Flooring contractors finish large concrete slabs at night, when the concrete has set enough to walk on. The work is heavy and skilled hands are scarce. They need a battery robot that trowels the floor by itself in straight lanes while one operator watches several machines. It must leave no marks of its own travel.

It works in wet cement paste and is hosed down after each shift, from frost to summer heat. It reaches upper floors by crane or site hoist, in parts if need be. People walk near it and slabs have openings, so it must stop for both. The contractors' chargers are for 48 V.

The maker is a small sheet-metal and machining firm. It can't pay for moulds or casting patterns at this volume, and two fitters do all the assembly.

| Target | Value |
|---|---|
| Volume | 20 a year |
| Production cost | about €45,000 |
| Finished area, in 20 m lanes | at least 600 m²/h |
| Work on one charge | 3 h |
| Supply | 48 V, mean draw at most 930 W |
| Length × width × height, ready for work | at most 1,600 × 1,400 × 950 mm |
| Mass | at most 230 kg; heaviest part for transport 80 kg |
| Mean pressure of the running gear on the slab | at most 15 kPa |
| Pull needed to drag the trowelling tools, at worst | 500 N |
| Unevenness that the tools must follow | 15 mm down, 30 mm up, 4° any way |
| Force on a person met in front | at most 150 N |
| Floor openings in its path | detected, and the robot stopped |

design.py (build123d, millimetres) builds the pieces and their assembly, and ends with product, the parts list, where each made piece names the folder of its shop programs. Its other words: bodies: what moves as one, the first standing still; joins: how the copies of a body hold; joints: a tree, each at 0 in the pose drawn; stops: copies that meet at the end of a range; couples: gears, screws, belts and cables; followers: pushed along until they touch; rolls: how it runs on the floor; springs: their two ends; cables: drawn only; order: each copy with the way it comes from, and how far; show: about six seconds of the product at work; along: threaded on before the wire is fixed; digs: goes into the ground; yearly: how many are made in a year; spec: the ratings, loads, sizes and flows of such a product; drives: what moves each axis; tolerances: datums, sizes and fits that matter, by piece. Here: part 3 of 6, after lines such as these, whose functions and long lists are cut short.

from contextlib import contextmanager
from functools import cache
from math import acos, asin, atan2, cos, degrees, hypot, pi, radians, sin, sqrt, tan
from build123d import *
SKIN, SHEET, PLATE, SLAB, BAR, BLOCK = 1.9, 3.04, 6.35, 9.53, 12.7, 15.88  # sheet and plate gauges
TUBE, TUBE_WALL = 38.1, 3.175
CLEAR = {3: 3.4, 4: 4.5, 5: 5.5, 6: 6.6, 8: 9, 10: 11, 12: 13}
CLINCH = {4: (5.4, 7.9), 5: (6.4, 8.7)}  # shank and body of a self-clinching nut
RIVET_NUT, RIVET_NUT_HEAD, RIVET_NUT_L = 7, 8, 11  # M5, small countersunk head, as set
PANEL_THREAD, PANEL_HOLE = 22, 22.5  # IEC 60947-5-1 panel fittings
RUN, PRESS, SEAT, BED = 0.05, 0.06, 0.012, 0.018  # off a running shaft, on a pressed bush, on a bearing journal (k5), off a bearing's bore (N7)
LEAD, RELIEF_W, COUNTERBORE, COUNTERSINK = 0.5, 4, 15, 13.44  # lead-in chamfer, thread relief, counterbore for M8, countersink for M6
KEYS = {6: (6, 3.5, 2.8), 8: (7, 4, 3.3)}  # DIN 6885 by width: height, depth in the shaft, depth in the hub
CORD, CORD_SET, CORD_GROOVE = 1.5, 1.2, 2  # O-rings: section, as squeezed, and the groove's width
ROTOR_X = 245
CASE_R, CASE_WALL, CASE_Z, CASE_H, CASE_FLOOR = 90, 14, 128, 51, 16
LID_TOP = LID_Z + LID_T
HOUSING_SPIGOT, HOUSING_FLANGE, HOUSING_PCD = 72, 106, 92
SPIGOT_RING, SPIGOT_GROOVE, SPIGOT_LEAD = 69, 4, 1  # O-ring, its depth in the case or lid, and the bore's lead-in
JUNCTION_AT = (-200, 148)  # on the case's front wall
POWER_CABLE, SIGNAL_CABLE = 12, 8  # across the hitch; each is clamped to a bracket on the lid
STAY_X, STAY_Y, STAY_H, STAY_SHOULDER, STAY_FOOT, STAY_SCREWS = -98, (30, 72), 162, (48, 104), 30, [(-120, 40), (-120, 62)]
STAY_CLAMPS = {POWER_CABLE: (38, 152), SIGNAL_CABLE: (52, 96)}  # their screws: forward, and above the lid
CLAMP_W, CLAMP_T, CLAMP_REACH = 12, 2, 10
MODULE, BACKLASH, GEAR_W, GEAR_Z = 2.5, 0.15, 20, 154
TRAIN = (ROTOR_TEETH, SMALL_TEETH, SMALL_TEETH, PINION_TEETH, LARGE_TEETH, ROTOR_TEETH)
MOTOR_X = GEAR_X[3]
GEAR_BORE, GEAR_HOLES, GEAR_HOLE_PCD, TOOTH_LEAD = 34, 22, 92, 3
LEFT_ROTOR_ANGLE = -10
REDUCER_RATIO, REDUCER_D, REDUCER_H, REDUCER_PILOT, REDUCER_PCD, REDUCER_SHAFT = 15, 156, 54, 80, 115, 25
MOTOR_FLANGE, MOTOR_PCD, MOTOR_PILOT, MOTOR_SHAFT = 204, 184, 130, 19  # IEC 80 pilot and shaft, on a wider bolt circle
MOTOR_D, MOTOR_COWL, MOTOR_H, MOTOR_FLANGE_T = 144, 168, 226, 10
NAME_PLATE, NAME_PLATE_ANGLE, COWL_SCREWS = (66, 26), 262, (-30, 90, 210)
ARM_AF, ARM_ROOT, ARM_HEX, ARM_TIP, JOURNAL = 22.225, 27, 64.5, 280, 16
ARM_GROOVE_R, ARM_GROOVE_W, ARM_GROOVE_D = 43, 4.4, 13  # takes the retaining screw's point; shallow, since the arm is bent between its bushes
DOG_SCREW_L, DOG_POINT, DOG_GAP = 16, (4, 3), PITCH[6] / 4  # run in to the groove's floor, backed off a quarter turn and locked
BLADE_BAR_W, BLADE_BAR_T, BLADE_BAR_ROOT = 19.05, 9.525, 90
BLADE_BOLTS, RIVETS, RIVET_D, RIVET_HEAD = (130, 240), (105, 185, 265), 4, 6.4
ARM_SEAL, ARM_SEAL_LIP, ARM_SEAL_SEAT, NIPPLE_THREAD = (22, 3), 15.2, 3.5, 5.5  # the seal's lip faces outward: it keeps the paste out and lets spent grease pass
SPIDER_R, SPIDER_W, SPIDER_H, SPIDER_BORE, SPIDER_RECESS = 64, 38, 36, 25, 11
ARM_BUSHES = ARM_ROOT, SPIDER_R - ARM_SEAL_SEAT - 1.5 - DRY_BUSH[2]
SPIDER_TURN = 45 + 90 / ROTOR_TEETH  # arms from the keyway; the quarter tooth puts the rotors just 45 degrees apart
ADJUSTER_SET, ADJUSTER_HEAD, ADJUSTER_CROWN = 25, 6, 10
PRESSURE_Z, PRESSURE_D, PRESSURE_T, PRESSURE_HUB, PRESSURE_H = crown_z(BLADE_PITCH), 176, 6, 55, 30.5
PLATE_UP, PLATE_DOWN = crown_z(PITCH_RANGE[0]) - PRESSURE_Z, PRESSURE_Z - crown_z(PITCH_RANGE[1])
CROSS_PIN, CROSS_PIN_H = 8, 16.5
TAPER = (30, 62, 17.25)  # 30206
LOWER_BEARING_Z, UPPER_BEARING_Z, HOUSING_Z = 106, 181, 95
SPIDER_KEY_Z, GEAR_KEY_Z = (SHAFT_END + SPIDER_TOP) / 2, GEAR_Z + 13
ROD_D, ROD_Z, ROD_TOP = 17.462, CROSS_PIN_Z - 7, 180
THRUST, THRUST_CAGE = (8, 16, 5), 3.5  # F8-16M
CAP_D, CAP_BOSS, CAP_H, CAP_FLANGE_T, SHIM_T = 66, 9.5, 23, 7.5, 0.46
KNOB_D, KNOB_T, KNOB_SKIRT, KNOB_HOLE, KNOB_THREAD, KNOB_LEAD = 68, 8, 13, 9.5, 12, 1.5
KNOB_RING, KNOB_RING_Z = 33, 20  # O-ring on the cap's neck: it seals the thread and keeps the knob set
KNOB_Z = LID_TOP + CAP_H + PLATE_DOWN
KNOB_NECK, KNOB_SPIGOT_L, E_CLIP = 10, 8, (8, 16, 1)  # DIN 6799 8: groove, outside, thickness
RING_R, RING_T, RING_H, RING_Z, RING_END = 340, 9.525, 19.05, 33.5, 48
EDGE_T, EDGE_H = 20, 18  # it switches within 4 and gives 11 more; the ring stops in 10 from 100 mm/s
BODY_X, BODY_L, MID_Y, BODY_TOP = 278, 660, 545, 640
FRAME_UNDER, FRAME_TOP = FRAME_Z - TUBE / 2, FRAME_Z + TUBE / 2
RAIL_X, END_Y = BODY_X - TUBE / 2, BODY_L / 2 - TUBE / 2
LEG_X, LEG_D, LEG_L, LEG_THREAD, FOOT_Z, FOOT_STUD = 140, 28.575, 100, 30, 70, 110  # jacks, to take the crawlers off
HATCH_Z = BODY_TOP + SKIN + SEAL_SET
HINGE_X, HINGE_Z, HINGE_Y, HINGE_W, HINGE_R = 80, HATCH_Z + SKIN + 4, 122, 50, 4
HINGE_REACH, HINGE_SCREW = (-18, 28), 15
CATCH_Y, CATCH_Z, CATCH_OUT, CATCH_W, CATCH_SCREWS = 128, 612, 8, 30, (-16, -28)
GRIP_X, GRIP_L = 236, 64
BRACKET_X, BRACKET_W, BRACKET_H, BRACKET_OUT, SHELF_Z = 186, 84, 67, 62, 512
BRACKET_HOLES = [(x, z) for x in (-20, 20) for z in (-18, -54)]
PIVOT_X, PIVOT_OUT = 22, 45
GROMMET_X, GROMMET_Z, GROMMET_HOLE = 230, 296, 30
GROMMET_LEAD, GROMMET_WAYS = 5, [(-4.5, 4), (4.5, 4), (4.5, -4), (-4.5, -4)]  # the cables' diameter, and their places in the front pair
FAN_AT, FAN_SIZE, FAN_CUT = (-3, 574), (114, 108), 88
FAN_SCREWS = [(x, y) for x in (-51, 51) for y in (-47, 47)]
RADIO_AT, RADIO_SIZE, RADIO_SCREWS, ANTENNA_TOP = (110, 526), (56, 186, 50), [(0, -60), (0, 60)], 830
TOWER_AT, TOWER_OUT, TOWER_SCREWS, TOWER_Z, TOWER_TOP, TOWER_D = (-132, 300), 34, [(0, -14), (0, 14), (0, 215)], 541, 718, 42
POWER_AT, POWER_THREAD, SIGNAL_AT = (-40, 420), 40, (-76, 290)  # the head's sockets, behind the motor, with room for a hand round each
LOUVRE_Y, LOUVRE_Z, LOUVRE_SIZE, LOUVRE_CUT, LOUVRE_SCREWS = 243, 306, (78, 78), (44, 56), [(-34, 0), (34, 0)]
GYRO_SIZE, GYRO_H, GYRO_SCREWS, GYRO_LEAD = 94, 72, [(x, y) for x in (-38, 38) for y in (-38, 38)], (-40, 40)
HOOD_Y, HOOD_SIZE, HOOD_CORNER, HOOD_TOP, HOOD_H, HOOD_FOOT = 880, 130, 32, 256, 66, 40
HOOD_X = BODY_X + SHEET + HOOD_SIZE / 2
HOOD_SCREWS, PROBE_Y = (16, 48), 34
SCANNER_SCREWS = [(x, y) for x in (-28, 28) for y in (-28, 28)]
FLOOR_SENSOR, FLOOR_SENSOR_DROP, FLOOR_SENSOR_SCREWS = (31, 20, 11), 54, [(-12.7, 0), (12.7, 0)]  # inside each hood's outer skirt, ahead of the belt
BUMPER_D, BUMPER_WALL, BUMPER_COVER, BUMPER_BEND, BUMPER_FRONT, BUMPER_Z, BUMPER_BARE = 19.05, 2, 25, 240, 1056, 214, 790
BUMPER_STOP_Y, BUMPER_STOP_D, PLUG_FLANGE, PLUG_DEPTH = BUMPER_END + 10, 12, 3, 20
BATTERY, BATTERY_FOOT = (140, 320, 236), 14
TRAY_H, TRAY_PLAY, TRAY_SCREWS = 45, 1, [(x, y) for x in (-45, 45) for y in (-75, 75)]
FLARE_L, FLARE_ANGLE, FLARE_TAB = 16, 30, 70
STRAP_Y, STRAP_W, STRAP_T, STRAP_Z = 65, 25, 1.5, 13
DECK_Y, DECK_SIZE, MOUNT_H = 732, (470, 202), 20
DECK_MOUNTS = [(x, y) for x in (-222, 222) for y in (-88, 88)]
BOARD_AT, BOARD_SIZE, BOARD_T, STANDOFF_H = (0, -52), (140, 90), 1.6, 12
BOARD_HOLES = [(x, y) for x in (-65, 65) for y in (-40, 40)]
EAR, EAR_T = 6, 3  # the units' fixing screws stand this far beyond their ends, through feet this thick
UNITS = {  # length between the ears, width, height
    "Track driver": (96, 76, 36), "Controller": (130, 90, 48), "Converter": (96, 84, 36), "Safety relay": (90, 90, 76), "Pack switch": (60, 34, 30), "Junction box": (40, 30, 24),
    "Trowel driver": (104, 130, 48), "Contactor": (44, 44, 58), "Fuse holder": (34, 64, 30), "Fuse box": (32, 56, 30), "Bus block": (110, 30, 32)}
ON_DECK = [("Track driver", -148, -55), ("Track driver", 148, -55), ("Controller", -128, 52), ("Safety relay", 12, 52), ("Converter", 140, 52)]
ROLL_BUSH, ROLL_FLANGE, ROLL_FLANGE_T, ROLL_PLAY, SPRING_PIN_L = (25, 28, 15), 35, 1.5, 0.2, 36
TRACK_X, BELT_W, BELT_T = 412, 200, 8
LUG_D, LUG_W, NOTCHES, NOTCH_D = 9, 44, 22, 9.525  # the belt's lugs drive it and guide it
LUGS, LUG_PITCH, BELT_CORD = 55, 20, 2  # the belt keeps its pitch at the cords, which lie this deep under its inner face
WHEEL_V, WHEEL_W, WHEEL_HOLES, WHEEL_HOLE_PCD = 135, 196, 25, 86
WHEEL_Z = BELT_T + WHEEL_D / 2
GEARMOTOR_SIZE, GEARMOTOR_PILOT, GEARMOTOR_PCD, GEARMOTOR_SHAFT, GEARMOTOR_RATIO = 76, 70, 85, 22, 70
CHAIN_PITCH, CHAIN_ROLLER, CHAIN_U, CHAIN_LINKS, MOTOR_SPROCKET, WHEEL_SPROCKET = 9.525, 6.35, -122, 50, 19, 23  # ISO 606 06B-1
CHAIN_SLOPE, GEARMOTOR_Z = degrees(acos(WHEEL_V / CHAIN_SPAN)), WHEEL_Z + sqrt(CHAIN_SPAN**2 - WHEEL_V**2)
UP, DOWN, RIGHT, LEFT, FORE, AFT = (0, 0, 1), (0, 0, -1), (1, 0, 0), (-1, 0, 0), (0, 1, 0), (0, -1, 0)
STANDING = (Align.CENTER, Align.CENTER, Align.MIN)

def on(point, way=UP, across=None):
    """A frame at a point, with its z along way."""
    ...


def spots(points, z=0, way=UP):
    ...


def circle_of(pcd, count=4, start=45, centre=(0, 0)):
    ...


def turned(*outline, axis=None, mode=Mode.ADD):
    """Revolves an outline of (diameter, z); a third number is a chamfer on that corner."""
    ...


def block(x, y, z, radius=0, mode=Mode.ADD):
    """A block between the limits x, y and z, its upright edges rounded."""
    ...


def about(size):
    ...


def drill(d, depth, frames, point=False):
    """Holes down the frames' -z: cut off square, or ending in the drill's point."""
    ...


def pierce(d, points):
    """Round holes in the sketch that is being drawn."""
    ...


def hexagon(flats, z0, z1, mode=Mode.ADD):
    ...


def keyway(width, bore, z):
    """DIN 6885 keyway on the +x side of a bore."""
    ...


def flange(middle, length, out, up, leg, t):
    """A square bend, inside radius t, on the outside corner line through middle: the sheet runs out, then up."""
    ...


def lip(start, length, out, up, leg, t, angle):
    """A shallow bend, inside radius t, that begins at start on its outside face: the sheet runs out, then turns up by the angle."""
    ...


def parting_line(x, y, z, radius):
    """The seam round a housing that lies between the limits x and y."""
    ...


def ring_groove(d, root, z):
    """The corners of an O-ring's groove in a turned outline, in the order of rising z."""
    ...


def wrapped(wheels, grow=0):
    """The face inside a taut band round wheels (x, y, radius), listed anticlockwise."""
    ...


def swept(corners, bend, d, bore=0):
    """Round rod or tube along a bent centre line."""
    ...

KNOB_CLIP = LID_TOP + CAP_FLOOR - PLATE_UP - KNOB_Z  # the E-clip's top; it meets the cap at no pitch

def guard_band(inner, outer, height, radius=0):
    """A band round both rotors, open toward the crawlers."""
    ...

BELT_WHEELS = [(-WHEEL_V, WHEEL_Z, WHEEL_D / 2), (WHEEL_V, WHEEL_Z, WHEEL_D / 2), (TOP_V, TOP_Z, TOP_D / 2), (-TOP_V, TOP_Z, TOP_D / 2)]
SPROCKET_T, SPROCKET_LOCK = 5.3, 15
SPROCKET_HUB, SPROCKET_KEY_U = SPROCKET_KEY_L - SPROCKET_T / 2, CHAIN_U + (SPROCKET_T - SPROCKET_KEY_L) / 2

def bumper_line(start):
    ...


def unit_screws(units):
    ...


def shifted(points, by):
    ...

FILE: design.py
def make_shelf_bracket():
    """For a lamp or a camera; y = 0 is the shelf's top, z = 0 lies on the wall."""
    with BuildPart() as bracket:
        block(about(BRACKET_W), (-BRACKET_H, -2 * SHEET), (0, SHEET))
        flange((0, 0, 0), BRACKET_W, FORE, UP, BRACKET_OUT, SHEET)
        drill(CLEAR[5], SHEET, spots(BRACKET_HOLES, SHEET))
        drill(CLEAR[8], SHEET, [on((s * PIVOT_X, 0, PIVOT_OUT), FORE) for s in (-1, 1)])
    return bracket.part


HOOD_FOOT_X, HOOD_FOOT_Z = RAIL_X - HOOD_X, FRAME_UNDER - HOOD_TOP
HOOD_SKIRT = on((HOOD_SIZE / 2, 0, -FLOOR_SENSOR_DROP), RIGHT, FORE)


def make_scanner_hood():
    """z = 0 is its top; the foot on -x goes under the frame rail."""
    half, t = HOOD_SIZE / 2, SHEET
    flat, cut = half - 2 * t, HOOD_CORNER - 2 * t * (2 - sqrt(2))
    corners = [Vector(p) for p in ((-flat, flat), (-flat, -flat), (flat - cut, -flat), (flat, cut - flat), (flat, flat - cut), (flat - cut, flat))]
    with BuildPart() as hood:
        with BuildSketch():
            Polygon(*corners, align=None)
            pierce(CLEAR[5], SCANNER_SCREWS)
        extrude(amount=-t)
        for k, (a, b) in enumerate(zip(corners, corners[1:] + corners[:1])):
            out = (b - a).normalized().cross(Vector(UP))
            flange((a + b) / 2 + out * 2 * t, (b - a).length - 2, out, DOWN, HOOD_H if k else -HOOD_FOOT_Z - t, t)
        flange((t - half, 0, HOOD_FOOT_Z - t), 2 * flat - 2, DOWN, LEFT, HOOD_FOOT, t)
        drill(CLEAR[5], t, spots([(HOOD_FOOT_X, s * y) for s in (-1, 1) for y in HOOD_SCREWS], HOOD_FOOT_Z))
        drill(CLEAR[12], t, spots([(HOOD_FOOT_X - 2, s * PROBE_Y) for s in (-1, 1)], HOOD_FOOT_Z))
        drill(CLEAR[3], t, [HOOD_SKIRT * Pos(point) for point in FLOOR_SENSOR_SCREWS])  # for the floor sensor
    return hood.part


TRAY_SIZE = [size + 2 * (TRAY_PLAY + SKIN) for size in BATTERY[:2]]

def make_battery_tray():
    """Its rim is flared, clear of the straps, to catch a pack that is lowered anywhere within the hatch"""
    flat = [size - 4 * SKIN for size in TRAY_SIZE]
    with BuildPart() as tray:
        block(about(flat[0]), about(flat[1]), (0, SKIN))
        for s in (-1, 1):
            flange((s * TRAY_SIZE[0] / 2, 0, 0), flat[1] - 2, (s, 0, 0), UP, TRAY_H, SKIN)
            flange((0, s * TRAY_SIZE[1] / 2, 0), flat[0] - 2, (0, s, 0), UP, TRAY_H, SKIN)
            lip((0, s * (TRAY_SIZE[1] / 2 - SKIN), TRAY_H), flat[0] - 2, UP, (0, s, 0), FLARE_L, SKIN, FLARE_ANGLE)
            for y in about(flat[1] - 2 - FLARE_TAB):
                lip((s * (TRAY_SIZE[0] / 2 - SKIN), y, TRAY_H), FLARE_TAB, UP, (s, 0, 0), FLARE_L, SKIN, FLARE_ANGLE)
        drill(CLEAR[5], SKIN, spots(TRAY_SCREWS, SKIN))
        with BuildSketch(Plane.YZ):
            with Locations((-STRAP_Y, STRAP_Z), (STRAP_Y, STRAP_Z)):
                SlotCenterToCenter(STRAP_W + 1, 4)
        extrude(amount=TRAY_SIZE[0], both=True, mode=Mode.SUBTRACT)
    return tray.part


def make_electronics_deck():
    with BuildPart() as deck:
        with BuildSketch():
            RectangleRounded(*DECK_SIZE, 8)
            pierce(CLEAR[6], DECK_MOUNTS)
            pierce(4.2, shifted(BOARD_HOLES, BOARD_AT))
            pierce(CLINCH[4][0], unit_screws(ON_DECK))
        extrude(amount=SHEET)
    return deck.part


def make_control_board():
    with BuildPart() as board:
        with BuildSketch():
            Rectangle(*BOARD_SIZE)
            pierce(3.2, BOARD_HOLES)
        extrude(amount=BOARD_T)
    return board.part


# ================================================================ standard parts
CAP_HEADS = {4: (7, 3), 5: (8.5, 4), 6: (10, 5), 8: (13, 6), 10: (16, 8)}  # head, key
BUTTON_HEADS = {3: (5.7, 1.65, 2), 4: (7.6, 2.2, 2.5), 5: (9.5, 2.75, 3), 6: (10.5, 3.3, 4), 8: (14, 4.4, 5), 10: (17.5, 5.5, 6)}  # head, height, key
HEXAGONS = {6: (10, 4), 8: (13, 5.3), 10: (16, 6.4), 12: (18, 7.5)}  # flats, height of a bolt's head


def shank(d, length, top=0):
    tip = min(0.12 * d, 0.6)
    return (0, -length), (d, -length, tip), (d, top)


def make_cap_screw(d, length):
    head, key = CAP_HEADS[d]
    with BuildPart() as screw:
        turned(*shank(d, length), (head, 0), (head, d, 0.05 * head), (0, d))
        hexagon(key, 0.45 * d, d, Mode.SUBTRACT)
    return screw.part


def make_button_screw(d, length):
    head, height, key = BUTTON_HEADS[d]
    with BuildPart() as screw:
        turned(*shank(d, length), (head, 0), (head, 0.15 * height), (0.9 * head, 0.4 * height), (0.7 * head, 0.75 * height), (0.48 * head, height), (0, height))
        hexagon(key, 0.35 * height, height, Mode.SUBTRACT)
    return screw.part


def make_countersunk_screw(d, length):
    with BuildPart() as screw:
        turned(*shank(d, length, -0.62 * d), (2.24 * d, 0), (0, 0))
        hexagon(BUTTON_HEADS[d][2], -0.44 * d, 0, Mode.SUBTRACT)
    return screw.part


def make_bolt(d, length):
    flats, height = HEXAGONS[d]
    with BuildPart() as bolt:
        turned(*shank(d, length), (0, 0))
        hexagon(flats, 0, height)
    return bolt.part


def make_set_screw(d, length):
    with BuildPart() as screw:
        turned(*shank(d, length), (0, 0))
        hexagon(d / 2, -0.6 * d, 0, Mode.SUBTRACT)
    return screw.part


def make_dog_screw():
    """ISO 4028 M6; z = 0 is its socket's end."""
    point, thread_end = DOG_POINT[0], DOG_POINT[1] - DOG_SCREW_L
    with BuildPart() as screw:
        turned((0, -DOG_SCREW_L), (point, -DOG_SCREW_L), (point, thread_end), (6, thread_end, LEAD), (6, 0), (0, 0))
        hexagon(3, -3.5, 0, Mode.SUBTRACT)
    return screw.part


def make_nut(d, flats, height):
    with BuildPart() as nut:
        hexagon(flats, 0, height)
        drill(d, height, [on((0, 0, height))])
    return nut.part


def make_ring(bore, outside, width):
    """A washer, a plain bush or a thrust race."""
    with BuildPart() as ring:
        turned((bore, 0), (outside, 0), (outside, width), (bore, width))
    return ring.part


def make_clinch_nut(d):
    stem, body = CLINCH[d]
    with BuildPart() as nut:
        turned((d, -0.9), (stem, -0.9), (stem, 0), (body, 0), (body, 2), (d, 2))
    return nut.part


def make_rivet_nut():
    back = -TUBE_WALL
    with BuildPart() as nut:
        turned((5.2, 0), (RIVET_NUT_HEAD, 0), (RIVET_NUT, -LEAD), (RIVET_NUT, back), (9, back), (9, back - 1.2), (RIVET_NUT, back - 1.2), (RIVET_NUT, -RIVET_NUT_L),
               (5, -RIVET_NUT_L), (5, back - 1.2), (5.2, back - 1.2))
    return nut.part


def make_e_clip():
    with BuildPart() as clip:
        add(make_ring(*E_CLIP))
        block((0, E_CLIP[1]), about(7), (0, E_CLIP[2]), mode=Mode.SUBTRACT)
    return clip.part


def make_spring_pin():
    """As it sits, with its slot closed."""
    with BuildPart() as pin:
        turned((5, 0), (CROSS_PIN, 0, LEAD), (CROSS_PIN, SPRING_PIN_L, LEAD), (5, SPRING_PIN_L))
    return pin.part


def make_dowel(d, length):
    with BuildPart() as dowel:
        turned((0, 0), (d, 0, 0.1 * d), (d, length, 0.1 * d), (0, length))
    return dowel.part


def make_key(width, length):
    """DIN 6885 A; x = 0 is the floor of its seat."""
    with BuildPart() as key:
        with BuildSketch(Plane.YZ):
            SlotOverall(length, width, rotation=90)
        extrude(amount=KEYS[width][0])
    return key.part


def ball_row(bore, outside, width, play):
    """Where the rings meet; the balls are drawn as one band on the inner ring"""
    land, crown = bore + 0.32 * (outside - bore) + play, bore + 0.75 * (outside - bore) + play
    return (land, 0), (land, 0.25 * width), (crown, 0.4 * width), (crown, 0.6 * width), (land, 0.75 * width), (land, width)


def make_inner_ring(bore, outside, width):
    with BuildPart() as ring:
        turned((bore, 0, LEAD), *ball_row(bore, outside, width, 0), (bore, width, LEAD))
    return ring.part


def make_outer_ring(bore, outside, width):
    with BuildPart() as ring:
        turned((outside, 0, LEAD), *ball_row(bore, outside, width, 0.1), (outside, width, LEAD))
    return ring.part


def make_taper_cup():
    with BuildPart() as cup:
        turned((50, 0), (TAPER[1], 0, 0.8), (TAPER[1], 14), (57, 14))
    return cup.part


def make_taper_cone():
    with BuildPart() as cone:
        turned((TAPER[0], 1.25), (50.55, 1.25), (56.925, 14), (46, 15.5), (44, TAPER[2]), (TAPER[0], TAPER[2], 0.8))
    return cone.part


def make_lip_seal(bore, outside, width):
    with BuildPart() as seal:
        turned((bore + 2, 0), (outside, 0, 0.4), (outside, width), (outside - 3, width), (outside - 3, 2), (bore + 3, 2), (bore + 3, width - 1), (bore, width - 2))
    return seal.part


def make_rivet():
    grip, sink = SKIN + BLADE_BAR_T, (RIVET_HEAD - RIVET_D - 0.1) / 2
    with BuildPart() as rivet:
        turned((0, 0), (RIVET_HEAD, 0), (RIVET_D + 0.1, sink), (RIVET_D + 0.1, grip - sink), (RIVET_HEAD, grip), (0, grip))
    return rivet.part


def make_plate_rivet():
    with BuildPart() as rivet:
        turned(*shank(2, 6), (3.5, 0), (3.5, 0.4), (2.6, 1), (1.2, 1.3), (0, 1.3))
    return rivet.part


def make_lever_screw():
    with BuildPart() as screw:
        hexagon(10, 0, ADJUSTER_HEAD)
        with Locations((0, 0, ADJUSTER_HEAD - ADJUSTER_CROWN)):
            Sphere(ADJUSTER_CROWN, rotation=(0, 90, 0), mode=Mode.INTERSECT)
        turned(*shank(6, 30), (0, 0))
    return screw.part


def make_o_ring(bore):
    with BuildPart() as ring:
        Torus((bore + CORD) / 2, CORD / 2)
    return ring.part


def make_roll_bush():
    bore, outside, length = ROLL_BUSH
    with BuildPart() as bush:
        turned((bore, -length), (outside, -length, 0.3), (outside, 0), (ROLL_FLANGE, 0), (ROLL_FLANGE, ROLL_FLANGE_T), (bore, ROLL_FLANGE_T, LEAD))
    return bush.part


def make_wiper(rod, outside, width):
    with BuildPart() as wiper:
        turned((rod + 1.2, 0), (outside, 0, 0.3), (outside, width), (rod, width), (rod, width - 1))
    return wiper.part


def make_arm_seal():
    """G 16 x 22 x 3, with its lip as moulded: the arm's journal spreads it."""
    outside, width = ARM_SEAL
    with BuildPart() as seal:
        turned((JOURNAL + 1.2, 0), (outside, 0, 0.3), (outside, width), (ARM_SEAL_LIP, width), (ARM_SEAL_LIP, width - 1))
    return seal.part


def make_grease_nipple():
    """DIN 71412 A, M6 x 1."""
    with BuildPart() as nipple:
        turned(*shank(6, NIPPLE_THREAD), (6, 3), (4.8, 5), (4.8, 6.5), (6.5, 7.5), (6.5, 8), (4.2, 10), (0, 10))
        hexagon(7, 0, 3)
    return nipple.part


def make_thumb_screw():
    with BuildPart() as screw:
        turned(*shank(6, 16), (BUMPER_STOP_D, 0), (BUMPER_STOP_D, 10), (24, 10), (24, 15, LEAD), (0, 15))
    return screw.part


def make_jack_foot():
    with BuildPart() as foot:
        turned((0, 0), (40, 0), (40, 4), (16, 12), (12, 12), (12, 20 + FOOT_STUD, 0.6), (0, 20 + FOOT_STUD))
        hexagon(14, 12, 20)
    return foot.part


PLUNGER_THREAD, PLUNGER_NOSE = 19, 24.5


def make_index_plunger():
    with BuildPart() as plunger:
        turned((0, -PLUNGER_NOSE), (5, -PLUNGER_NOSE, 0.4), (5, -PLUNGER_THREAD), (10, -PLUNGER_THREAD), (10, 0), (8, 0), (8, 20), (14, 20), (22, 30), (22, 36, 2), (0, 36))
        hexagon(13, 0, 10)
    return plunger.part


def pitch_radius(teeth):
    return CHAIN_PITCH / 2 / sin(pi / teeth)


CHAIN_PLATE = 8.2


def make_sprocket(teeth, bore):
    pitch_r = pitch_radius(teeth)
    with BuildPart() as sprocket:
        with BuildSketch():
            Circle(pitch_r + 3.1)
            with PolarLocations(pitch_r, teeth):
                Circle(CHAIN_ROLLER / 2 + 0.1, mode=Mode.SUBTRACT)
        extrude(amount=SPROCKET_T / 2, both=True)
        turned((0, 0), (2 * pitch_r - CHAIN_PLATE, 0), (2 * pitch_r - CHAIN_PLATE, SPROCKET_HUB, 1), (0, SPROCKET_HUB))
        drill(bore, SPROCKET_HUB + 3, [on((0, 0, SPROCKET_HUB))])
        keyway(6, bore, (-3, SPROCKET_HUB))
        drill(6, pitch_r, [on((-pitch_r, 0, SPROCKET_LOCK), LEFT)])
    return sprocket.part


def make_chain():
    """Drawn as a band over the teeth"""
    wheels = [(-WHEEL_V, WHEEL_Z, pitch_radius(WHEEL_SPROCKET)), (0, GEARMOTOR_Z, pitch_radius(MOTOR_SPROCKET))]
    with BuildPart() as chain:
        extrude(wrapped(wheels, CHAIN_PLATE / 2), 6, both=True)
        extrude(wrapped(wheels, 3.3), 2.9, both=True, mode=Mode.SUBTRACT)
        extrude(wrapped(wheels, -CHAIN_PLATE / 2), 6, both=True, mode=Mode.SUBTRACT)
    return chain.part


def make_track_belt():
    """Its lugs are evenly spaced along the cords, so they close up round a wheel."""
    inside, cords = wrapped(BELT_WHEELS).wire(), wrapped(BELT_WHEELS, BELT_CORD).wire()
    first = cords.param_at_point((-WHEEL_V, BELT_T - BELT_CORD))
    with BuildPart() as belt:
        extrude(wrapped(BELT_WHEELS, BELT_T), BELT_W / 2, both=True)
        extrude(wrapped(BELT_WHEELS), BELT_W / 2, both=True, mode=Mode.SUBTRACT)
        with Locations(*[inside.closest_points(cords @ ((first + k / LUGS) % 1))[0] for k in range(LUGS)]):
            Cylinder(LUG_D / 2, LUG_W)
    return belt.part


def make_gland():
    with BuildPart() as gland:
        turned((10, -8), (16, -8), (16, 5.5), (21, 5.5), (21, 19), (15, 25), (10, 25))
        hexagon(19, 0, 3.5)
        drill(10, 4, [on((0, 0, 4))])
    return gland.part


# ================================================================ bought units
GEARMOTOR_PLUG = 125


def make_track_gearmotor():
    """Planetary reducer, servo, brake and encoder, from the flange on z = 0 down; frame size 75: pilot 70, holes on 85, shaft 22."""
    size = GEARMOTOR_SIZE
    with BuildPart() as motor:
        turned((0, 3), (GEARMOTOR_PILOT - RUN, 3, LEAD), (GEARMOTOR_PILOT - RUN, 0), (size - 2, 0), (size - 2, -82), (57, -82), (57, -178), (50, -178), (50, -200, 2), (0, -200))
        block(about(size), about(size), (-12, 0), 3)
        block(about(size), about(size), (-92, -82), 4)
        block(about(60), about(60), (-158, -93), 9)
        block((25, 44), about(26), (-GEARMOTOR_PLUG - 15, 15 - GEARMOTOR_PLUG), 3)
        drill(GEARMOTOR_SHAFT + 0.1, 43, [on((0, 0, 3))])
        drill(6, 12, spots(circle_of(GEARMOTOR_PCD)))
    return motor.part


def make_track_motor_shaft():
    with BuildPart() as shaft:
        turned((0, -39.9), (GEARMOTOR_SHAFT, -39.9), (GEARMOTOR_SHAFT, 54, LEAD), (0, 54))
        block((0, GEARMOTOR_SHAFT / 2 + 2.5), about(6), (25, 53))
    return shaft.part


PINION_DROP = LID_TOP - GEAR_Z


def make_reducer_case():
    """z = 0 stands on the lid."""
    neck = REDUCER_H - 11
    with BuildPart() as case:
        turned((40.1, -6), (REDUCER_PILOT - RUN, -6, LEAD), (REDUCER_PILOT - RUN, 0), (REDUCER_D, 0, 1), (REDUCER_D, 8), (REDUCER_D - 12, 10), (REDUCER_D - 4, neck),
               (MOTOR_FLANGE, neck, 2), (MOTOR_FLANGE, REDUCER_H, 1), (MOTOR_PILOT, REDUCER_H), (MOTOR_PILOT, REDUCER_H - 4), (40.1, REDUCER_H - 4),
               (40.1, neck), (90.2, neck), (90.2, 8), (40.1, 8))
        with PolarLocations(REDUCER_D / 2 - 2, 4, 20):
            with Locations((0, 0, 2)):
                Box(14, 10, neck - 2, align=STANDING)
        drill(8, 16, spots(circle_of(REDUCER_PCD), 0, DOWN))
        drill(8, 11, spots(circle_of(MOTOR_PCD), REDUCER_H))
    return case.part


def make_reducer_output():
    """Planet carrier and keyed output shaft."""
    shoulder = GEAR_W - PINION_DROP
    with BuildPart() as output:
        turned((0, LEAD - PINION_DROP), (REDUCER_SHAFT - SEAT, LEAD - PINION_DROP, LEAD), (REDUCER_SHAFT - SEAT, shoulder), (40, shoulder, LEAD), (40, 8.1), (90, 8.1),
               (90, 40), (30.2, 40), (30.2, 16), (0, 16))
        block((0, REDUCER_SHAFT / 2 + 3), about(8), (1 - PINION_DROP, shoulder - 1))
        drill(10, 22, [on((0, 0, LEAD - PINION_DROP), DOWN)])
    return output.part


def make_reducer_input():
    """Sun shaft with its keyed hub."""
    with BuildPart() as sun:
        turned((0, 16.1), (30, 16.1), (30, 40.1), (60, 40.1), (60, 42.9), (40, 42.9), (40, REDUCER_H - 5), (MOTOR_SHAFT, REDUCER_H - 5, LEAD), (MOTOR_SHAFT, 20), (0, 20))
        keyway(6, MOTOR_SHAFT, (20, REDUCER_H))
    return sun.part


TERMINAL_Z, TERMINAL_GLAND = 182, 36


def make_motor_case():
    """Flange, stator housing, cowl with its screws, name plate and ribbed cover, and terminal box with its gland; z = 0 stands on the reducer."""
    cowl, seam, cover = MOTOR_H - 68, MOTOR_H - 32, MOTOR_COWL - 6
    with BuildPart() as case:
        with BuildSketch(Plane.XZ.rotated((0, 0, NAME_PLATE_ANGLE + 90)).offset(MOTOR_COWL / 2 - 10)):
            with Locations((0, (cowl + seam) / 2)):
                RectangleRounded(*NAME_PLATE, 2)
        extrude(amount=12)
        Cylinder(MOTOR_COWL / 2 + 1, MOTOR_H, align=STANDING, mode=Mode.INTERSECT)
        turned((MOTOR_SHAFT + 0.1, -3.5), (MOTOR_PILOT - RUN, -3.5, LEAD), (MOTOR_PILOT - RUN, 0), (MOTOR_FLANGE, 0, 1), (MOTOR_FLANGE, MOTOR_FLANGE_T, 2),
               (MOTOR_D - 18, MOTOR_FLANGE_T), (MOTOR_D - 18, 26), (MOTOR_D, 30), (MOTOR_D + 12, cowl), (MOTOR_COWL, cowl, 2), (MOTOR_COWL, seam, 1),
               (cover - 4, seam), (cover - 4, seam + 3), (cover, seam + 3), (cover, MOTOR_H - 16), (cover - 8, MOTOR_H - 10), (cover - 8, MOTOR_H, 3), (cover - 24, MOTOR_H),
               (cover - 28, MOTOR_H - 6), (44, MOTOR_H - 6), (40, MOTOR_H), (0, MOTOR_H), (0, 170), (MOTOR_SHAFT + 0.1, 170), (MOTOR_SHAFT + 0.1, 141), (71, 141), (71, 39), (MOTOR_SHAFT + 0.1, 39))
        with PolarLocations(46, 4, 30):
            with Locations((0, 0, MOTOR_H - 7)):
                Box(54, 6, 7, align=STANDING)
        block((-118, -70), about(64), (TERMINAL_Z - 16, TERMINAL_Z + 24), 6)
        reach, _, off = clamp_centre(POWER_CABLE)
        turned((0, 0), (15, 0), (18, 6), (18, TERMINAL_GLAND), (0, TERMINAL_GLAND),
               axis=[Pos(STAY_X + off - MOTOR_X, STAY_CLAMPS[POWER_CABLE][0] - reach, TERMINAL_Z - TERMINAL_GLAND)])
        turned((0, -2), (9, -2), (9, 1.5), (6, 3), (0, 3), axis=[Rot(0, 0, a) * on((MOTOR_COWL / 2, 0, (cowl + seam) / 2), RIGHT) for a in COWL_SCREWS])
        drill(CLEAR[8], MOTOR_FLANGE_T, spots(circle_of(MOTOR_PCD), MOTOR_FLANGE_T))
    return case.part


def make_motor_rotor():
    with BuildPart() as rotor:
        turned((0, -32), (MOTOR_SHAFT, -32, LEAD), (MOTOR_SHAFT, 39.1), (70, 39.1), (70, 140.9), (MOTOR_SHAFT, 140.9), (MOTOR_SHAFT, 168), (0, 168))
        block((0, MOTOR_SHAFT / 2 + 2.5), about(6), (-30, -8))
    return rotor.part


SENSOR_H = 100


def make_speed_sensor():
    tip = GEAR_Z + GEAR_W + 1.5 - LID_TOP
    with BuildPart() as sensor:
        turned((0, tip), (12, tip), (12, 0), (16, 0), (16, 30), (20, 36), (20, 62), (13, 68), (13, SENSOR_H, 2), (0, SENSOR_H))
        hexagon(17, 0, 6)
    return sensor.part


def make_guard_edge():
    with BuildPart() as edge:
        guard_band(RING_R + RING_T, RING_R + RING_T + EDGE_T, EDGE_H, 6)
    return edge.part


def make_guard_clip():
    """x = 0 is the ring's inner face."""
    with BuildPart() as clip:
        block((-1.1, RING_T + EDGE_T + 1), about(12), about(RING_H + 2))
        block((-0.1, RING_T + EDGE_T), about(12), about(RING_H), mode=Mode.SUBTRACT)
    return clip.part


def make_bumper_edge():
    with BuildPart() as edge:
        swept(bumper_line(BUMPER_BARE), BUMPER_BEND, BUMPER_COVER, BUMPER_D + 0.1)
    return edge.part


LAMP_SIZE, LAMP_Y, LAMP_FRONT = (106, 102), 66, 25


def make_lamp():
    """y = 0 stands on the shelf, at the pivot bolt; z points away from the wall."""
    with BuildPart() as lamp:
        block(about(LAMP_SIZE[0]), (LAMP_Y - LAMP_SIZE[1] / 2, LAMP_Y + LAMP_SIZE[1] / 2), (-8, LAMP_FRONT), 14)
        block(about(84), (LAMP_Y - 41, LAMP_Y + 41), (LAMP_FRONT - 3, LAMP_FRONT), 5, Mode.SUBTRACT)
        with Locations((0, LAMP_Y, -20)):
            with GridLocations(11, 0, 8, 1):
                Box(3, 84, 26)
        block(about(54), (0, 18), (-14, 14), 3)
        turned((0, 0), (11, 0), (11, 4, 1), (0, 4), axis=[on((s * 27, 8, 0), (s, 0, 0)) for s in (-1, 1)])  # the stirrup's tilt bolts
        drill(8, 16, [on((0, 0, 0), AFT)])
    return lamp.part


def make_lamp_lens():
    with BuildPart() as lens:
        block(about(83), (LAMP_Y - 40.5, LAMP_Y + 40.5), (LAMP_FRONT - 3, LAMP_FRONT - 2), 5)
        turned((0, 0), (17, 0), (15, 2.5), (8, 4), (0, 4), axis=[Pos(x, LAMP_Y + y, LAMP_FRONT - 2) for x in (-31, -10.5, 10.5, 31) for y in (-30, -10, 10, 30)])
    return lens.part


CAMERA_W, CAMERA_Y, CAMERA_FRONT = 94, 48, 52


def make_camera():
    with BuildPart() as camera:
        block(about(CAMERA_W), (6, 2 * CAMERA_Y - 4), (-36, CAMERA_FRONT + 18), 10)
        block(about(CAMERA_W - 6), (0, 2 * CAMERA_Y - 7), (CAMERA_FRONT, CAMERA_FRONT + 18), 7, Mode.SUBTRACT)
        with BuildSketch(Plane.YZ):  # the visor's cheeks slope back
            Polygon((0, CAMERA_FRONT), (60, CAMERA_FRONT), (2 * CAMERA_Y - 10, CAMERA_FRONT + 18), (0, CAMERA_FRONT + 18), align=None)
        extrude(amount=CAMERA_W, both=True, mode=Mode.SUBTRACT)
        for z in (-22, CAMERA_FRONT - 8):  # rear cover and bezel
            parting_line(about(CAMERA_W), (6, 2 * CAMERA_Y - 4), z, 10)
        block(about(40), (0, 8), (-16, 16))
        drill(8, 16, [on((0, 0, 0), AFT)])
    return camera.part


def make_camera_lens():
    with BuildPart() as lens:
        turned((0, 0), (60, 0), (60, 5, 1), (46, 5), (44, 3), (30, 8), (14, 10), (0, 10), axis=[Pos(0, CAMERA_Y, CAMERA_FRONT)])
    return lens.part


def make_filter_fan():
    with BuildPart() as fan:
        block(about(FAN_SIZE[0]), about(FAN_SIZE[1]), (0, 12), 3)
        block(about(FAN_CUT - 1), about(FAN_CUT - 1), (-30, 0), 4)
        block(about(90), about(84), (4, 12), 2, Mode.SUBTRACT)
        turned((34, -30), (80, -30), (80, 4), (0, 4), (0, -8), (34, -8), mode=Mode.SUBTRACT)
        with PolarLocations(28, 7):
            with Locations((0, 0, -19)):
                Box(28, 20, 1.5, rotation=(35, 0, 0))
        drill(CLEAR[4], 12, spots(FAN_SCREWS, 12))
    return fan.part


def make_fan_grille():
    with BuildPart() as grille:
        block(about(89.6), about(83.6), (4, 9), 2)
        with Locations((-22, 0, 4), (22, 0, 4)):
            with GridLocations(0, 5, 1, 15):
                Box(40, 2.2, 5, align=STANDING, mode=Mode.SUBTRACT)
    return grille.part


def make_louvre():
    with BuildPart() as louvre:
        block(about(LOUVRE_SIZE[0]), about(LOUVRE_SIZE[1]), (0, 4), 6)
        block(about(LOUVRE_CUT[0] - 1), about(LOUVRE_CUT[1] - 1), (-6, 0), 4)
        block(about(48), about(62), (4, 14), 3)
        with Locations((0, 0, 4)):
            with GridLocations(0, 15, 1, 3):
                Box(38, 8, 30, mode=Mode.SUBTRACT)
        drill(CLEAR[4], 4, spots(LOUVRE_SCREWS, 4))
    return louvre.part


ANTENNA_OUT = 32


def make_radio():
    width, height, depth = RADIO_SIZE
    with BuildPart() as radio:
        block(about(width), about(height), (0, depth))
        fillet(radio.edges().filter_by(Axis.Y).group_by(Axis.Z)[-1], 8)
        turned((0, 0), (16, 0), (16, 10), (12, 12), (12, 34), (0, 34), axis=[on((0, height / 2, ANTENNA_OUT), FORE)])
        drill(5, 10, spots(RADIO_SCREWS, 0, DOWN))
    return radio.part


def make_antenna():
    root = RADIO_SIZE[1] / 2 + 34
    length = ANTENNA_TOP - RADIO_AT[1] - root
    with BuildPart() as antenna:
        turned((0, 0), (14, 0, 1), (13, 0.65 * length), (8, 0.75 * length), (6, length, 1.5), (0, length), axis=[on((0, root, ANTENNA_OUT), FORE)])
    return antenna.part


TOWER_LENS, TOWER_TIERS = 26, 3


def make_signal_tower():
    low, high = TOWER_Z - TOWER_AT[1], TOWER_TOP - TOWER_LENS - TOWER_AT[1]
    with BuildPart() as tower:
        block(about(28), about(48), (0, TOWER_OUT + 13), 4)
        block(about(18), [TOWER_SCREWS[-1][1] + y for y in about(18)], (0, TOWER_OUT), 3)  # the pole's stay
        seams = [corner for k in range(TOWER_TIERS - 1, 0, -1) for corner in ring_groove(TOWER_D, TOWER_D - 2, high - k * TOWER_LENS)]
        turned((0, 0), (20, 0), (20, low), (TOWER_D, low, 4), *seams, (TOWER_D, high), (0, high), axis=[on((0, 0, TOWER_OUT), FORE)])
        drill(5, 10, spots(TOWER_SCREWS, 0, DOWN))
    return tower.part


def make_tower_lens():
    with BuildPart() as lens:
        turned((0, 0), (TOWER_D - 3, 0), (TOWER_D - 3, TOWER_LENS, 4), (0, TOWER_LENS), axis=[on((0, TOWER_TOP - TOWER_LENS - TOWER_AT[1], TOWER_OUT), FORE)])
    return lens.part


PANEL_DEPTH = 26


def panel_fitting(*front):
    """A unit for a 22 mm panel hole: thread below z = 0, its front above."""
    with BuildPart() as fitting:
        turned((0, -PANEL_DEPTH), (18, -PANEL_DEPTH), (18, -14), (PANEL_THREAD, -14), (PANEL_THREAD, 0), *front)
    return fitting.part


def make_stop_switch():
    return panel_fitting((30, 0), (30, 8, 2), (0, 8))


def make_stop_mushroom():
    with BuildPart() as mushroom:
        turned((0, 8), (18, 8), (18, 20), (34, 25), (34, 31, 2), (0, 33))
    return mushroom.part


def make_key_switch():
    return panel_fitting((28, 0), (28, 5, 1), (18, 5), (18, 9, 1), (6, 9), (6, 5), (0, 5))


def make_sonar():
    with BuildPart() as sonar:
        add(panel_fitting((42, 0), (42, 8, 2), (32, 8), (30, 3), (14, 3), (14, 8), (0, 8)))
        with PolarLocations(0, 2, 45, 180):  # the guard's ribs
            Box(34, 3, 7, align=STANDING)
    return sonar.part


def make_socket():
    return panel_fitting((28, 0), (28, 3), (18, 3), (18, 12), (13, 12), (13, 4), (0, 4))


PLUG_L = 48


def make_plug():
    with BuildPart() as plug:
        turned((18, 3), (25, 3, 1), (25, 17, 1), (21, 17), (21, 34), (13, PLUG_L), (0, PLUG_L), (0, 12), (18, 12))
    return plug.part


SIGNAL_OUTLET, POWER_OUTLET = (40, 34), (66, 60)  # of the angled plugs: the tip of the bend relief, out from the axis and from the wall


def make_signal_plug():
    reach, height = SIGNAL_OUTLET
    with BuildPart() as plug:
        turned((18, 3), (25, 3, 1), (25, 17, 1), (21, 17), (21, height + 12, 4), (0, height + 12), (0, 12), (18, 12))
        turned((0, 0), (18, 0), (18, reach - 18), (14, reach - 16), (11, reach), (0, reach), axis=[on((0, 0, height), RIGHT)])
    return plug.part


def make_power_socket():
    with BuildPart() as socket:
        turned((0, -PANEL_DEPTH), (34, -PANEL_DEPTH), (34, -14), (POWER_THREAD, -14), (POWER_THREAD, 0), (50, 0), (50, 3), (POWER_THREAD, 3), (POWER_THREAD, 18), (32, 18), (32, 4), (0, 4))
    return socket.part


def make_power_plug():
    reach, height = POWER_OUTLET
    with BuildPart() as plug:
        turned((POWER_THREAD, 3), (52, 3, 1), (52, 28, 1), (42, 28), (42, height + 18, 8), (0, height + 18), (0, 18), (POWER_THREAD, 18))
        turned((0, 0), (28, 0), (28, reach - 26), (21, reach - 23), (16, reach), (0, reach), axis=[on((0, 0, height), RIGHT)])
    return plug.part


EDGE_OUTLET, EDGE_STEM = (26, 38), 14


def make_edge_socket():
    """M12 bulkhead socket; z = 0 bears under the hood's foot, and z points down."""
    with BuildPart() as socket:
        turned((0, -EDGE_STEM), (12, -EDGE_STEM, 0.6), (12, 12), (0, 12))
        hexagon(15, 0, 4)
    return socket.part


def make_edge_plug():
    reach, height = EDGE_OUTLET
    with BuildPart() as plug:
        turned((12, 4), (15, 4), (15, height + 6, 3), (0, height + 6), (0, 12), (12, 12))
        turned((0, 0), (11, 0), (8, reach), (0, reach), axis=[on((0, 0, height), RIGHT)])
    return plug.part


def make_dust_cap():
    with BuildPart() as cap:
        turned((18, 3), (24, 3), (24, 15, 1.5), (0, 15), (0, 12), (18, 12))
    return cap.part


def make_grommet(ways):
    """Its membrane seals on each cable and grips it."""
    with BuildPart() as grommet:
        turned((0, 0), (20, 0), (20, 3), (38, 3, 1.5), (38, 0), (GROMMET_HOLE, 0), (GROMMET_HOLE, -SKIN), (32, -SKIN), (29, -SKIN - 3), (20, -SKIN - 3), (20, -SKIN), (0, -SKIN))
        drill(GROMMET_LEAD, SKIN, spots(ways))
    return grommet.part


def make_cable_clip():
    with BuildPart() as clip:
        block(about(24), about(24), (0, 2), 2)
        block(about(12), about(10), (2, 13))
        drill(7, 10, [on((0, 5, 7), FORE)])
    return clip.part


def clamp_centre(d):
    """Of the cable in its clamp: beside the screw, and off the bracket."""
    return CLAMP_REACH + d / 2, 0, CLAMP_T + d / 2


def make_cable_clamp(d):
    """DIN 3016 form 1, with its rubber lining."""
    loop = [on(clamp_centre(d), FORE) * Pos(0, 0, CLAMP_W / 2)]
    with BuildPart() as clamp:
        turned((0, 0), (d + 2 * CLAMP_T, 0), (d + 2 * CLAMP_T, -CLAMP_W), (0, -CLAMP_W), axis=loop)
        block((-7, clamp_centre(d)[0]), about(CLAMP_W), (0, CLAMP_T))
        drill(d, CLAMP_W, loop)
        drill(CLEAR[5], CLAMP_T, spots([(0, 0)], CLAMP_T))
    return clamp.part


SCANNER_RING_Z = 128 - HOOD_TOP


def make_scanner():
    """It hangs upside down under the hood's top."""
    ring = SCANNER_RING_Z
    with BuildPart() as scanner:
        block(about(84), about(84), (-84, -SHEET), 10)
        turned((0, -84), (100, -84), (100, ring + 14), (88, ring + 14), (88, ring), (78, ring), (60, ring - 38, 3), (0, ring - 38))
        drill(5, 10, spots(SCANNER_SCREWS, -SHEET))
    return scanner.part


def make_scanner_ring():
    with BuildPart() as ring:
        turned((88, SCANNER_RING_Z), (106, SCANNER_RING_Z, 3), (106, SCANNER_RING_Z + 14, 1), (88, SCANNER_RING_Z + 14))
    return ring.part


def make_floor_sensor():
    """z = 0 bears on the hood's skirt; the window on -y looks down at the slab, and finds its openings and edges"""
    length, height, width = FLOOR_SENSOR
    with BuildPart() as sensor:
        block(about(length), about(height), (-width, 0), 1)
        block(about(18), (-height / 2, 0.5 - height / 2), (2 - width, -2), mode=Mode.SUBTRACT)
        drill(3, width, spots(FLOOR_SENSOR_SCREWS))
    return sensor.part


PROBE_L, PROBE_STEM = 112, 30


def make_probe():
    """z = 0 bears under the hood's foot, and z points down."""
    with BuildPart() as probe:
        turned((0, -PROBE_STEM), (12, -PROBE_STEM, 1), (12, 0), (18, 0), (18, PROBE_L, 3), (0, PROBE_L))
    return probe.part


def make_gyro():
    with BuildPart() as gyro:
        block(about(GYRO_SIZE), about(GYRO_SIZE), (0, 14), 8)
        turned((0, 14), (84, 14), (84, GYRO_H, 4), (0, GYRO_H))
        drill(5, 10, spots(GYRO_SCREWS, 0, DOWN))
    return gyro.part


BATTERY_TOP = BATTERY_FOOT + BATTERY[2]

def make_battery():
    width, length, _ = BATTERY
    with BuildPart() as battery:
        block(about(width), about(length), (BATTERY_FOOT, BATTERY_TOP), 8)
        for y in (-125, 0, 125):
            block(about(width - 10), (y - 15, y + 15), (0, BATTERY_FOOT))
        block(about(22), about(90), (BATTERY_TOP, BATTERY_TOP + 36), 6)  # carrying handle
        block(about(22), about(66), (BATTERY_TOP, BATTERY_TOP + 24), mode=Mode.SUBTRACT)
        block(about(50), (100, 136), (BATTERY_TOP, BATTERY_TOP + 18), 3)  # keyed plug
    return battery.part


def make_battery_strap():
    """Through the tray's slots and over the battery; z = 0 is the tray's underside."""
    side, top, foot = TRAY_SIZE[0] / 2, SKIN + BATTERY_TOP, STRAP_Z + 2
    inside = [(side, foot), (side, TRAY_H), (BATTERY[0] / 2, top), (-BATTERY[0] / 2, top), (-side, TRAY_H), (-side, foot)]
    with BuildPart() as strap:
        with BuildSketch(Plane.XZ):
            Polygon(*inside, align=None)
            offset(amount=STRAP_T, kind=Kind.INTERSECTION)
            Polygon(*inside, align=None, mode=Mode.SUBTRACT)
        extrude(amount=STRAP_W / 2, both=True)
        block(about(40), about(STRAP_W + 8), (top + STRAP_T, top + 10), 3)  # cam buckle
    return strap.part


def make_unit(name, fins=0):
    """A housed unit with two fixing feet."""
    length, width, height = UNITS[name]
    with BuildPart() as unit:
        block(about(length), about(width), (0, height), 3)
        block(about(length + 4 * EAR), about(20), (0, EAR_T), 3)
        drill(CLEAR[4], EAR_T, spots([(x, 0) for x in about(length + 2 * EAR)], EAR_T))
        if fins:
            with Locations((0, 0, height)):
                with GridLocations((length - 8) / fins, 0, fins, 1):
                    Box(5, width, 20, mode=Mode.SUBTRACT)
    return unit.part


def make_rubber_mount():
    with BuildPart() as mount:
        turned((0, 0), (22, 0), (22, 2), (18, MOUNT_H / 2), (22, MOUNT_H - 2), (22, MOUNT_H), (0, MOUNT_H))
        drill(6, 8.5, [on((0, 0, 0), DOWN), on((0, 0, MOUNT_H))])
    return mount.part


HINGE_FOOT = BODY_TOP + SKIN - HINGE_Z


def make_hinge_base():
    """The hinge's axis is y; the moving leaf stops upright against the ridge."""
    ridge = -HINGE_R - RUN
    with BuildPart() as base:
        block((-26, ridge), about(HINGE_W), (HINGE_FOOT, 0))
        block((-10, ridge), about(HINGE_W), (0, 8))
        for s in (-1, 1):
            block((ridge, HINGE_R), sorted((s * 15, s * HINGE_W / 2)), (HINGE_FOOT, HINGE_R))
        turned((0, -15), (4, -15), (4, 15), (0, 15), axis=[on((0, 0, 0), FORE)])
        drill(4, 7, spots([(HINGE_REACH[0], s * HINGE_SCREW) for s in (-1, 1)], HINGE_FOOT, DOWN))
    return base.part


def make_hinge_leaf():
    with BuildPart() as leaf:
        turned((0, -14.9), (2 * HINGE_R, -14.9), (2 * HINGE_R, 14.9), (0, 14.9), axis=[on((0, 0, 0), FORE)])
        block((0, 10), about(29.8), about(2 * HINGE_R))
        block((9, 36), about(HINGE_W), about(2 * HINGE_R), 3)
        drill(4 + RUN, 30, [on((0, 15, 0), FORE)])
        drill(4, 7, spots([(HINGE_REACH[1], s * HINGE_SCREW) for s in (-1, 1)], -HINGE_R, DOWN))
    return leaf.part


def make_catch_base():
    """The lever's axis is x, CATCH_OUT off the wall; it swings out until it lies on the ledge."""
    ledge = -HINGE_R - RUN
    with BuildPart() as base:
        block(about(CATCH_W), (-35, ledge), (0, 4))
        block(about(CATCH_W), (ledge - 4, ledge), (4, 16))
        for s in (-1, 1):
            block(sorted((s * 10, s * CATCH_W / 2)), (ledge, 5), (0, CATCH_OUT + HINGE_R))
        turned((0, -10), (4, -10), (4, 10), (0, 10), axis=[on((0, 0, CATCH_OUT), RIGHT)])
        drill(CLEAR[4], 4, spots([(0, y) for y in CATCH_SCREWS], 4))
    return base.part


def make_catch_lever():
    hook = HATCH_Z + SKIN - CATCH_Z
    with BuildPart() as lever:
        turned((0, -9.9), (2 * HINGE_R, -9.9), (2 * HINGE_R, 9.9), (0, 9.9), axis=[on((0, 0, CATCH_OUT), RIGHT)])
        block(about(19.8), (0, hook + 4), (CATCH_OUT - HINGE_R, CATCH_OUT + HINGE_R))
        block(about(19.8), (hook, hook + 4), (-10, CATCH_OUT))
        drill(4 + RUN, 20, [on((10, 0, CATCH_OUT), RIGHT)])
    return lever.part


def make_hatch_grip():
    with BuildPart() as grip:
        swept([(0, -GRIP_L / 2, 0), (0, -GRIP_L / 2, 26), (0, GRIP_L / 2, 26), (0, GRIP_L / 2, 0)], 8, 7)
        drill(4, 8, spots([(0, y) for y in about(GRIP_L)], 0, DOWN))
    return grip.part


# ================================================================ where each copy stands, on which body, and in what order it goes in
FLIP = Rot(180, 0, 0)
places, bodies, joins, order = {}, {"frame": []}, [], []
joints, couples, followers, stops, springs, drives, wheels = [], [], [], [], [], [], []
benches, fasteners = [order], {}


def rounded(vector):
    return [round(v, 4) for v in vector]


def along(frame, way=UP):
    """A frame's own direction, in the robot's."""
    return rounded((frame * Pos(way)).position - frame.position)


def place(piece, frame, body="frame"):
    places.setdefault(piece, []).append(frame)
    copy = f"{piece}-{len(places[piece])}"
    bodies.setdefault(body, []).append(copy)
    return copy


def step(copies, way=None, travel=0, **how):
    benches[-1].append({"put": copies, **({"from": list(way), "travel": travel} if way else {}), **how})
    return copies


def put(piece, frame, way=None, travel=0, body="frame", **how):
    return step([place(piece, frame, body)], way, travel, **how)[0]


def fit(piece, frames, travel, body="frame", way=UP, beyond=None):
    """Copies that come in along their own axes, some after a first move beyond: one step for each direction."""
    copies = [place(piece, frame, body) for frame in frames]
    ways = [tuple(along(frame, way)) for frame in frames]
    for each in dict.fromkeys(ways):
        together = [copy for copy, own in zip(copies, ways) if own == each]
        step(together, path=[rounded(Vector(each) * travel), beyond]) if beyond else step(together, each, travel)
    return copies


def join(how, first, *others):
    joins.extend([first, other, how] for other in others)


# Screws without a lock nut go in with medium threadlocker, which also seals those that pass into the gear case
STANDARDS = {"Cap screw": "ISO4762", "Button screw": "ISO7380", "Countersunk screw": "ISO10642", "Bolt": "ISO4017", "Set screw": "ISO4026"}


def screws(kind, d, length, frames, body="frame", beyond=None):
    name = f"{kind} M{d}x{length}"
    fasteners[name] = {"bought": f"{STANDARDS[kind]} M{d}x{length}", "finish": "stainless steel", "material": "stainless steel 304"}
    return fit(name, frames, length + 2, body, beyond=beyond)


def rings(name, frame, inner, outer, way, travel):
    """Both rings of a bearing, on the bodies that carry them."""
    return step([place(f"{name} inner", frame, inner), place(f"{name} outer", frame, outer)], way, travel)


@contextmanager
def aside(name, way, travel):
    """What is built on the bench first, and then goes in as one."""
    benches.append([])
    yield
    order.append({"group": name, "steps": benches.pop()})
    step([f"@{name}"], way, travel)


def joint(name, kind, base, frame, way=UP, **more):
    joints.append({"name": name, "type": kind, "on": base, "moves": name, "at": rounded(frame.position), "axis": along(frame, way), **more})


def limits(name, ends, *pairs):
    stops.extend({"joint": name, "at": at, "between": list(pair)} for at, pair in zip(ends, pairs))


def under(frame, points, z=0, flipped=False):
    """Frames at points of another frame's plane."""
    return [frame * Pos(x, y, z) * (FLIP if flipped else Pos()) for x, y in points]


SIDES = {-1: "left", 1: "right"}
GROUND = Pos()


# ---------------------------------------------------------------- trowel head
def tooth_angles():
    """The turn of each gear of the train at which a tooth of one stands in a gap of the next."""
    angles = [LEFT_ROTOR_ANGLE - SPIDER_TURN]
    for before, teeth in zip(TRAIN, TRAIN[1:]):
        angles.append(180 + 180 / teeth - angles[-1] * before / teeth)
    return angles


GEAR_ANGLES = tooth_angles()
ROTOR_ANGLE = {-1: GEAR_ANGLES[0], 1: 45 - LEFT_ROTOR_ANGLE - SPIDER_TURN - 90}
ROTORS = {s: Pos(s * ROTOR_X, 0, 0) * Rot(0, 0, ROTOR_ANGLE[s]) for s in SIDES}
JUNCTION = on((JUNCTION_AT[0], CASE_R, JUNCTION_AT[1]), FORE, LEFT)
STAY = on((STAY_X, 0, LID_TOP), RIGHT, FORE)
CLAMPS = {POWER_CABLE: STAY * on((*STAY_CLAMPS[POWER_CABLE], 0), UP, LEFT), SIGNAL_CABLE: STAY * on((*STAY_CLAMPS[SIGNAL_CABLE], -SHEET), DOWN, RIGHT)}
TRAIN_BODIES = ["left rotor", "first idler", "second idler", "pinion", "large idler", "right rotor"]


def fit_rotor_shaft(s, case):
    side, axis = SIDES[s], Pos(s * ROTOR_X, 0, 0)
    rotor = f"{side} rotor"
    with aside(f"{side} bearing housing", DOWN, 40):
        housing = put("Bearing housing", axis * Pos(0, 0, CASE_Z), body="head")
        cone, cup = rings("Taper bearing", axis * Pos(0, 0, LOWER_BEARING_Z), rotor, "head", UP, 40)
        put("Spigot O-ring", axis * Pos(0, 0, CASE_Z + SPIGOT_GROOVE), UP, 8, "head")
    screws("Cap screw", 6, 16, under(axis, circle_of(HOUSING_PCD), CASE_Z - 8, True), "head")
    shaft = put("Rotor shaft", ROTORS[s], UP, 160, rotor)
    key = put("Key 8x22", ROTORS[s] * Pos(GEAR_BORE / 2 - KEYS[8][1], 0, GEAR_KEY_Z), along(ROTORS[s], RIGHT), 8, rotor)
    join("press", shaft, cone, key)
    seal = put("Rotor seal", axis * Pos(0, 0, HOUSING_Z), DOWN, 80, "head")  # after the shaft, over a fitting sleeve that covers keyseat and slot
    join("press", housing, cup, seal)
    joint(rotor, "hinge", "head", axis * Pos(0, 0, GEAR_Z), (0, 0, s))
    return shaft, put("Rotor gear", ROTORS[s] * Pos(0, 0, GEAR_Z), UP, 50, rotor)


def fit_pitch_screw(s, shaft):
    side, axis = SIDES[s], Pos(s * ROTOR_X, 0, 0)
    cone, cup = rings("Taper bearing", axis * Pos(0, 0, UPPER_BEARING_Z + TAPER[2]) * FLIP, f"{side} rotor", "head", UP, 25)
    join("press", shaft, cone)
    rod = put("Push rod", ROTORS[s], UP, 140, f"{side} plate")
    put("Cap shim", axis * Pos(0, 0, LID_TOP), UP, 6, "head")
    with aside(f"{side} bearing cap", UP, 30):
        cap = put("Bearing cap", axis * Pos(0, 0, LID_TOP), body="head")
        put("Spigot O-ring", axis * Pos(0, 0, LID_TOP - SPIGOT_GROOVE), DOWN, 14, "head")
        drag = put("Knob O-ring", axis * Pos(0, 0, LID_TOP + KNOB_RING_Z), UP, 6, "head")
        with aside(f"{side} knob", UP, 45):
            screw = put("Pitch screw", axis * Pos(0, 0, KNOB_Z), body=f"{side} pitch")
            knob = put("Pitch knob", axis * Pos(0, 0, KNOB_Z), UP, KNOB_T + KNOB_SKIRT + 2, f"{side} pitch")
        clip = put("E-clip", axis * Pos(0, 0, KNOB_Z + KNOB_CLIP - E_CLIP[2]), body=f"{side} pitch", path=[[-14, 0, 0], [0, 0, -30]])
        races = step([place("Thrust cage", axis * Pos(0, 0, ROD_TOP), f"{side} plate"), place("Thrust washer", axis * Pos(0, 0, ROD_TOP + THRUST_CAGE), f"{side} pitch")], DOWN, 12)
    screws("Button screw", 6, 16, under(axis, circle_of(HOUSING_PCD), LID_TOP + CAP_FLANGE_T), "head")
    join("press", cap, cup)
    join("press", screw, knob, races[1])
    turns = [round(-360 * PLATE_UP / KNOB_LEAD), round(360 * PLATE_DOWN / KNOB_LEAD)]
    joint(f"{side} pitch", "screw", "head", axis * Pos(0, 0, KNOB_Z), DOWN, pitch=KNOB_LEAD, range=turns, holds_by=[drag, knob])
    limits(f"{side} pitch", turns, (clip, cap), (knob, cap))
    joint(f"{side} plate", "slide", f"{side} rotor", axis * Pos(0, 0, PRESSURE_Z), DOWN, range=rounded((-PLATE_UP, PLATE_DOWN)))
    followers.append({"joint": f"{side} plate", "between": races, "toward": -1})
    return rod


def fit_arm_socket(s, socket, spider):
    """It is greased after each wash-down, until clean grease shows at the seal; a screw plugs the way on the leading side."""
    rotor, outward = f"{SIDES[s]} rotor", along(socket, RIGHT)
    for r in ARM_BUSHES:
        join("press", spider, put("Dry bush", socket * on((r, 0, 0), RIGHT), outward, 40, rotor))
    join("press", spider, put("Arm seal", socket * on((SPIDER_R - ARM_SEAL[1], 0, 0), RIGHT), outward, 6, rotor))
    trailing, leading = (socket * on((ARM_GROOVE_R, way * SPIDER_W / 2, 0), (0, way, 0), RIGHT) for way in (-s, s))
    fit("Grease nipple", [trailing], NIPPLE_THREAD + 2, rotor)
    screws("Button screw", 6, 10, [leading], rotor)
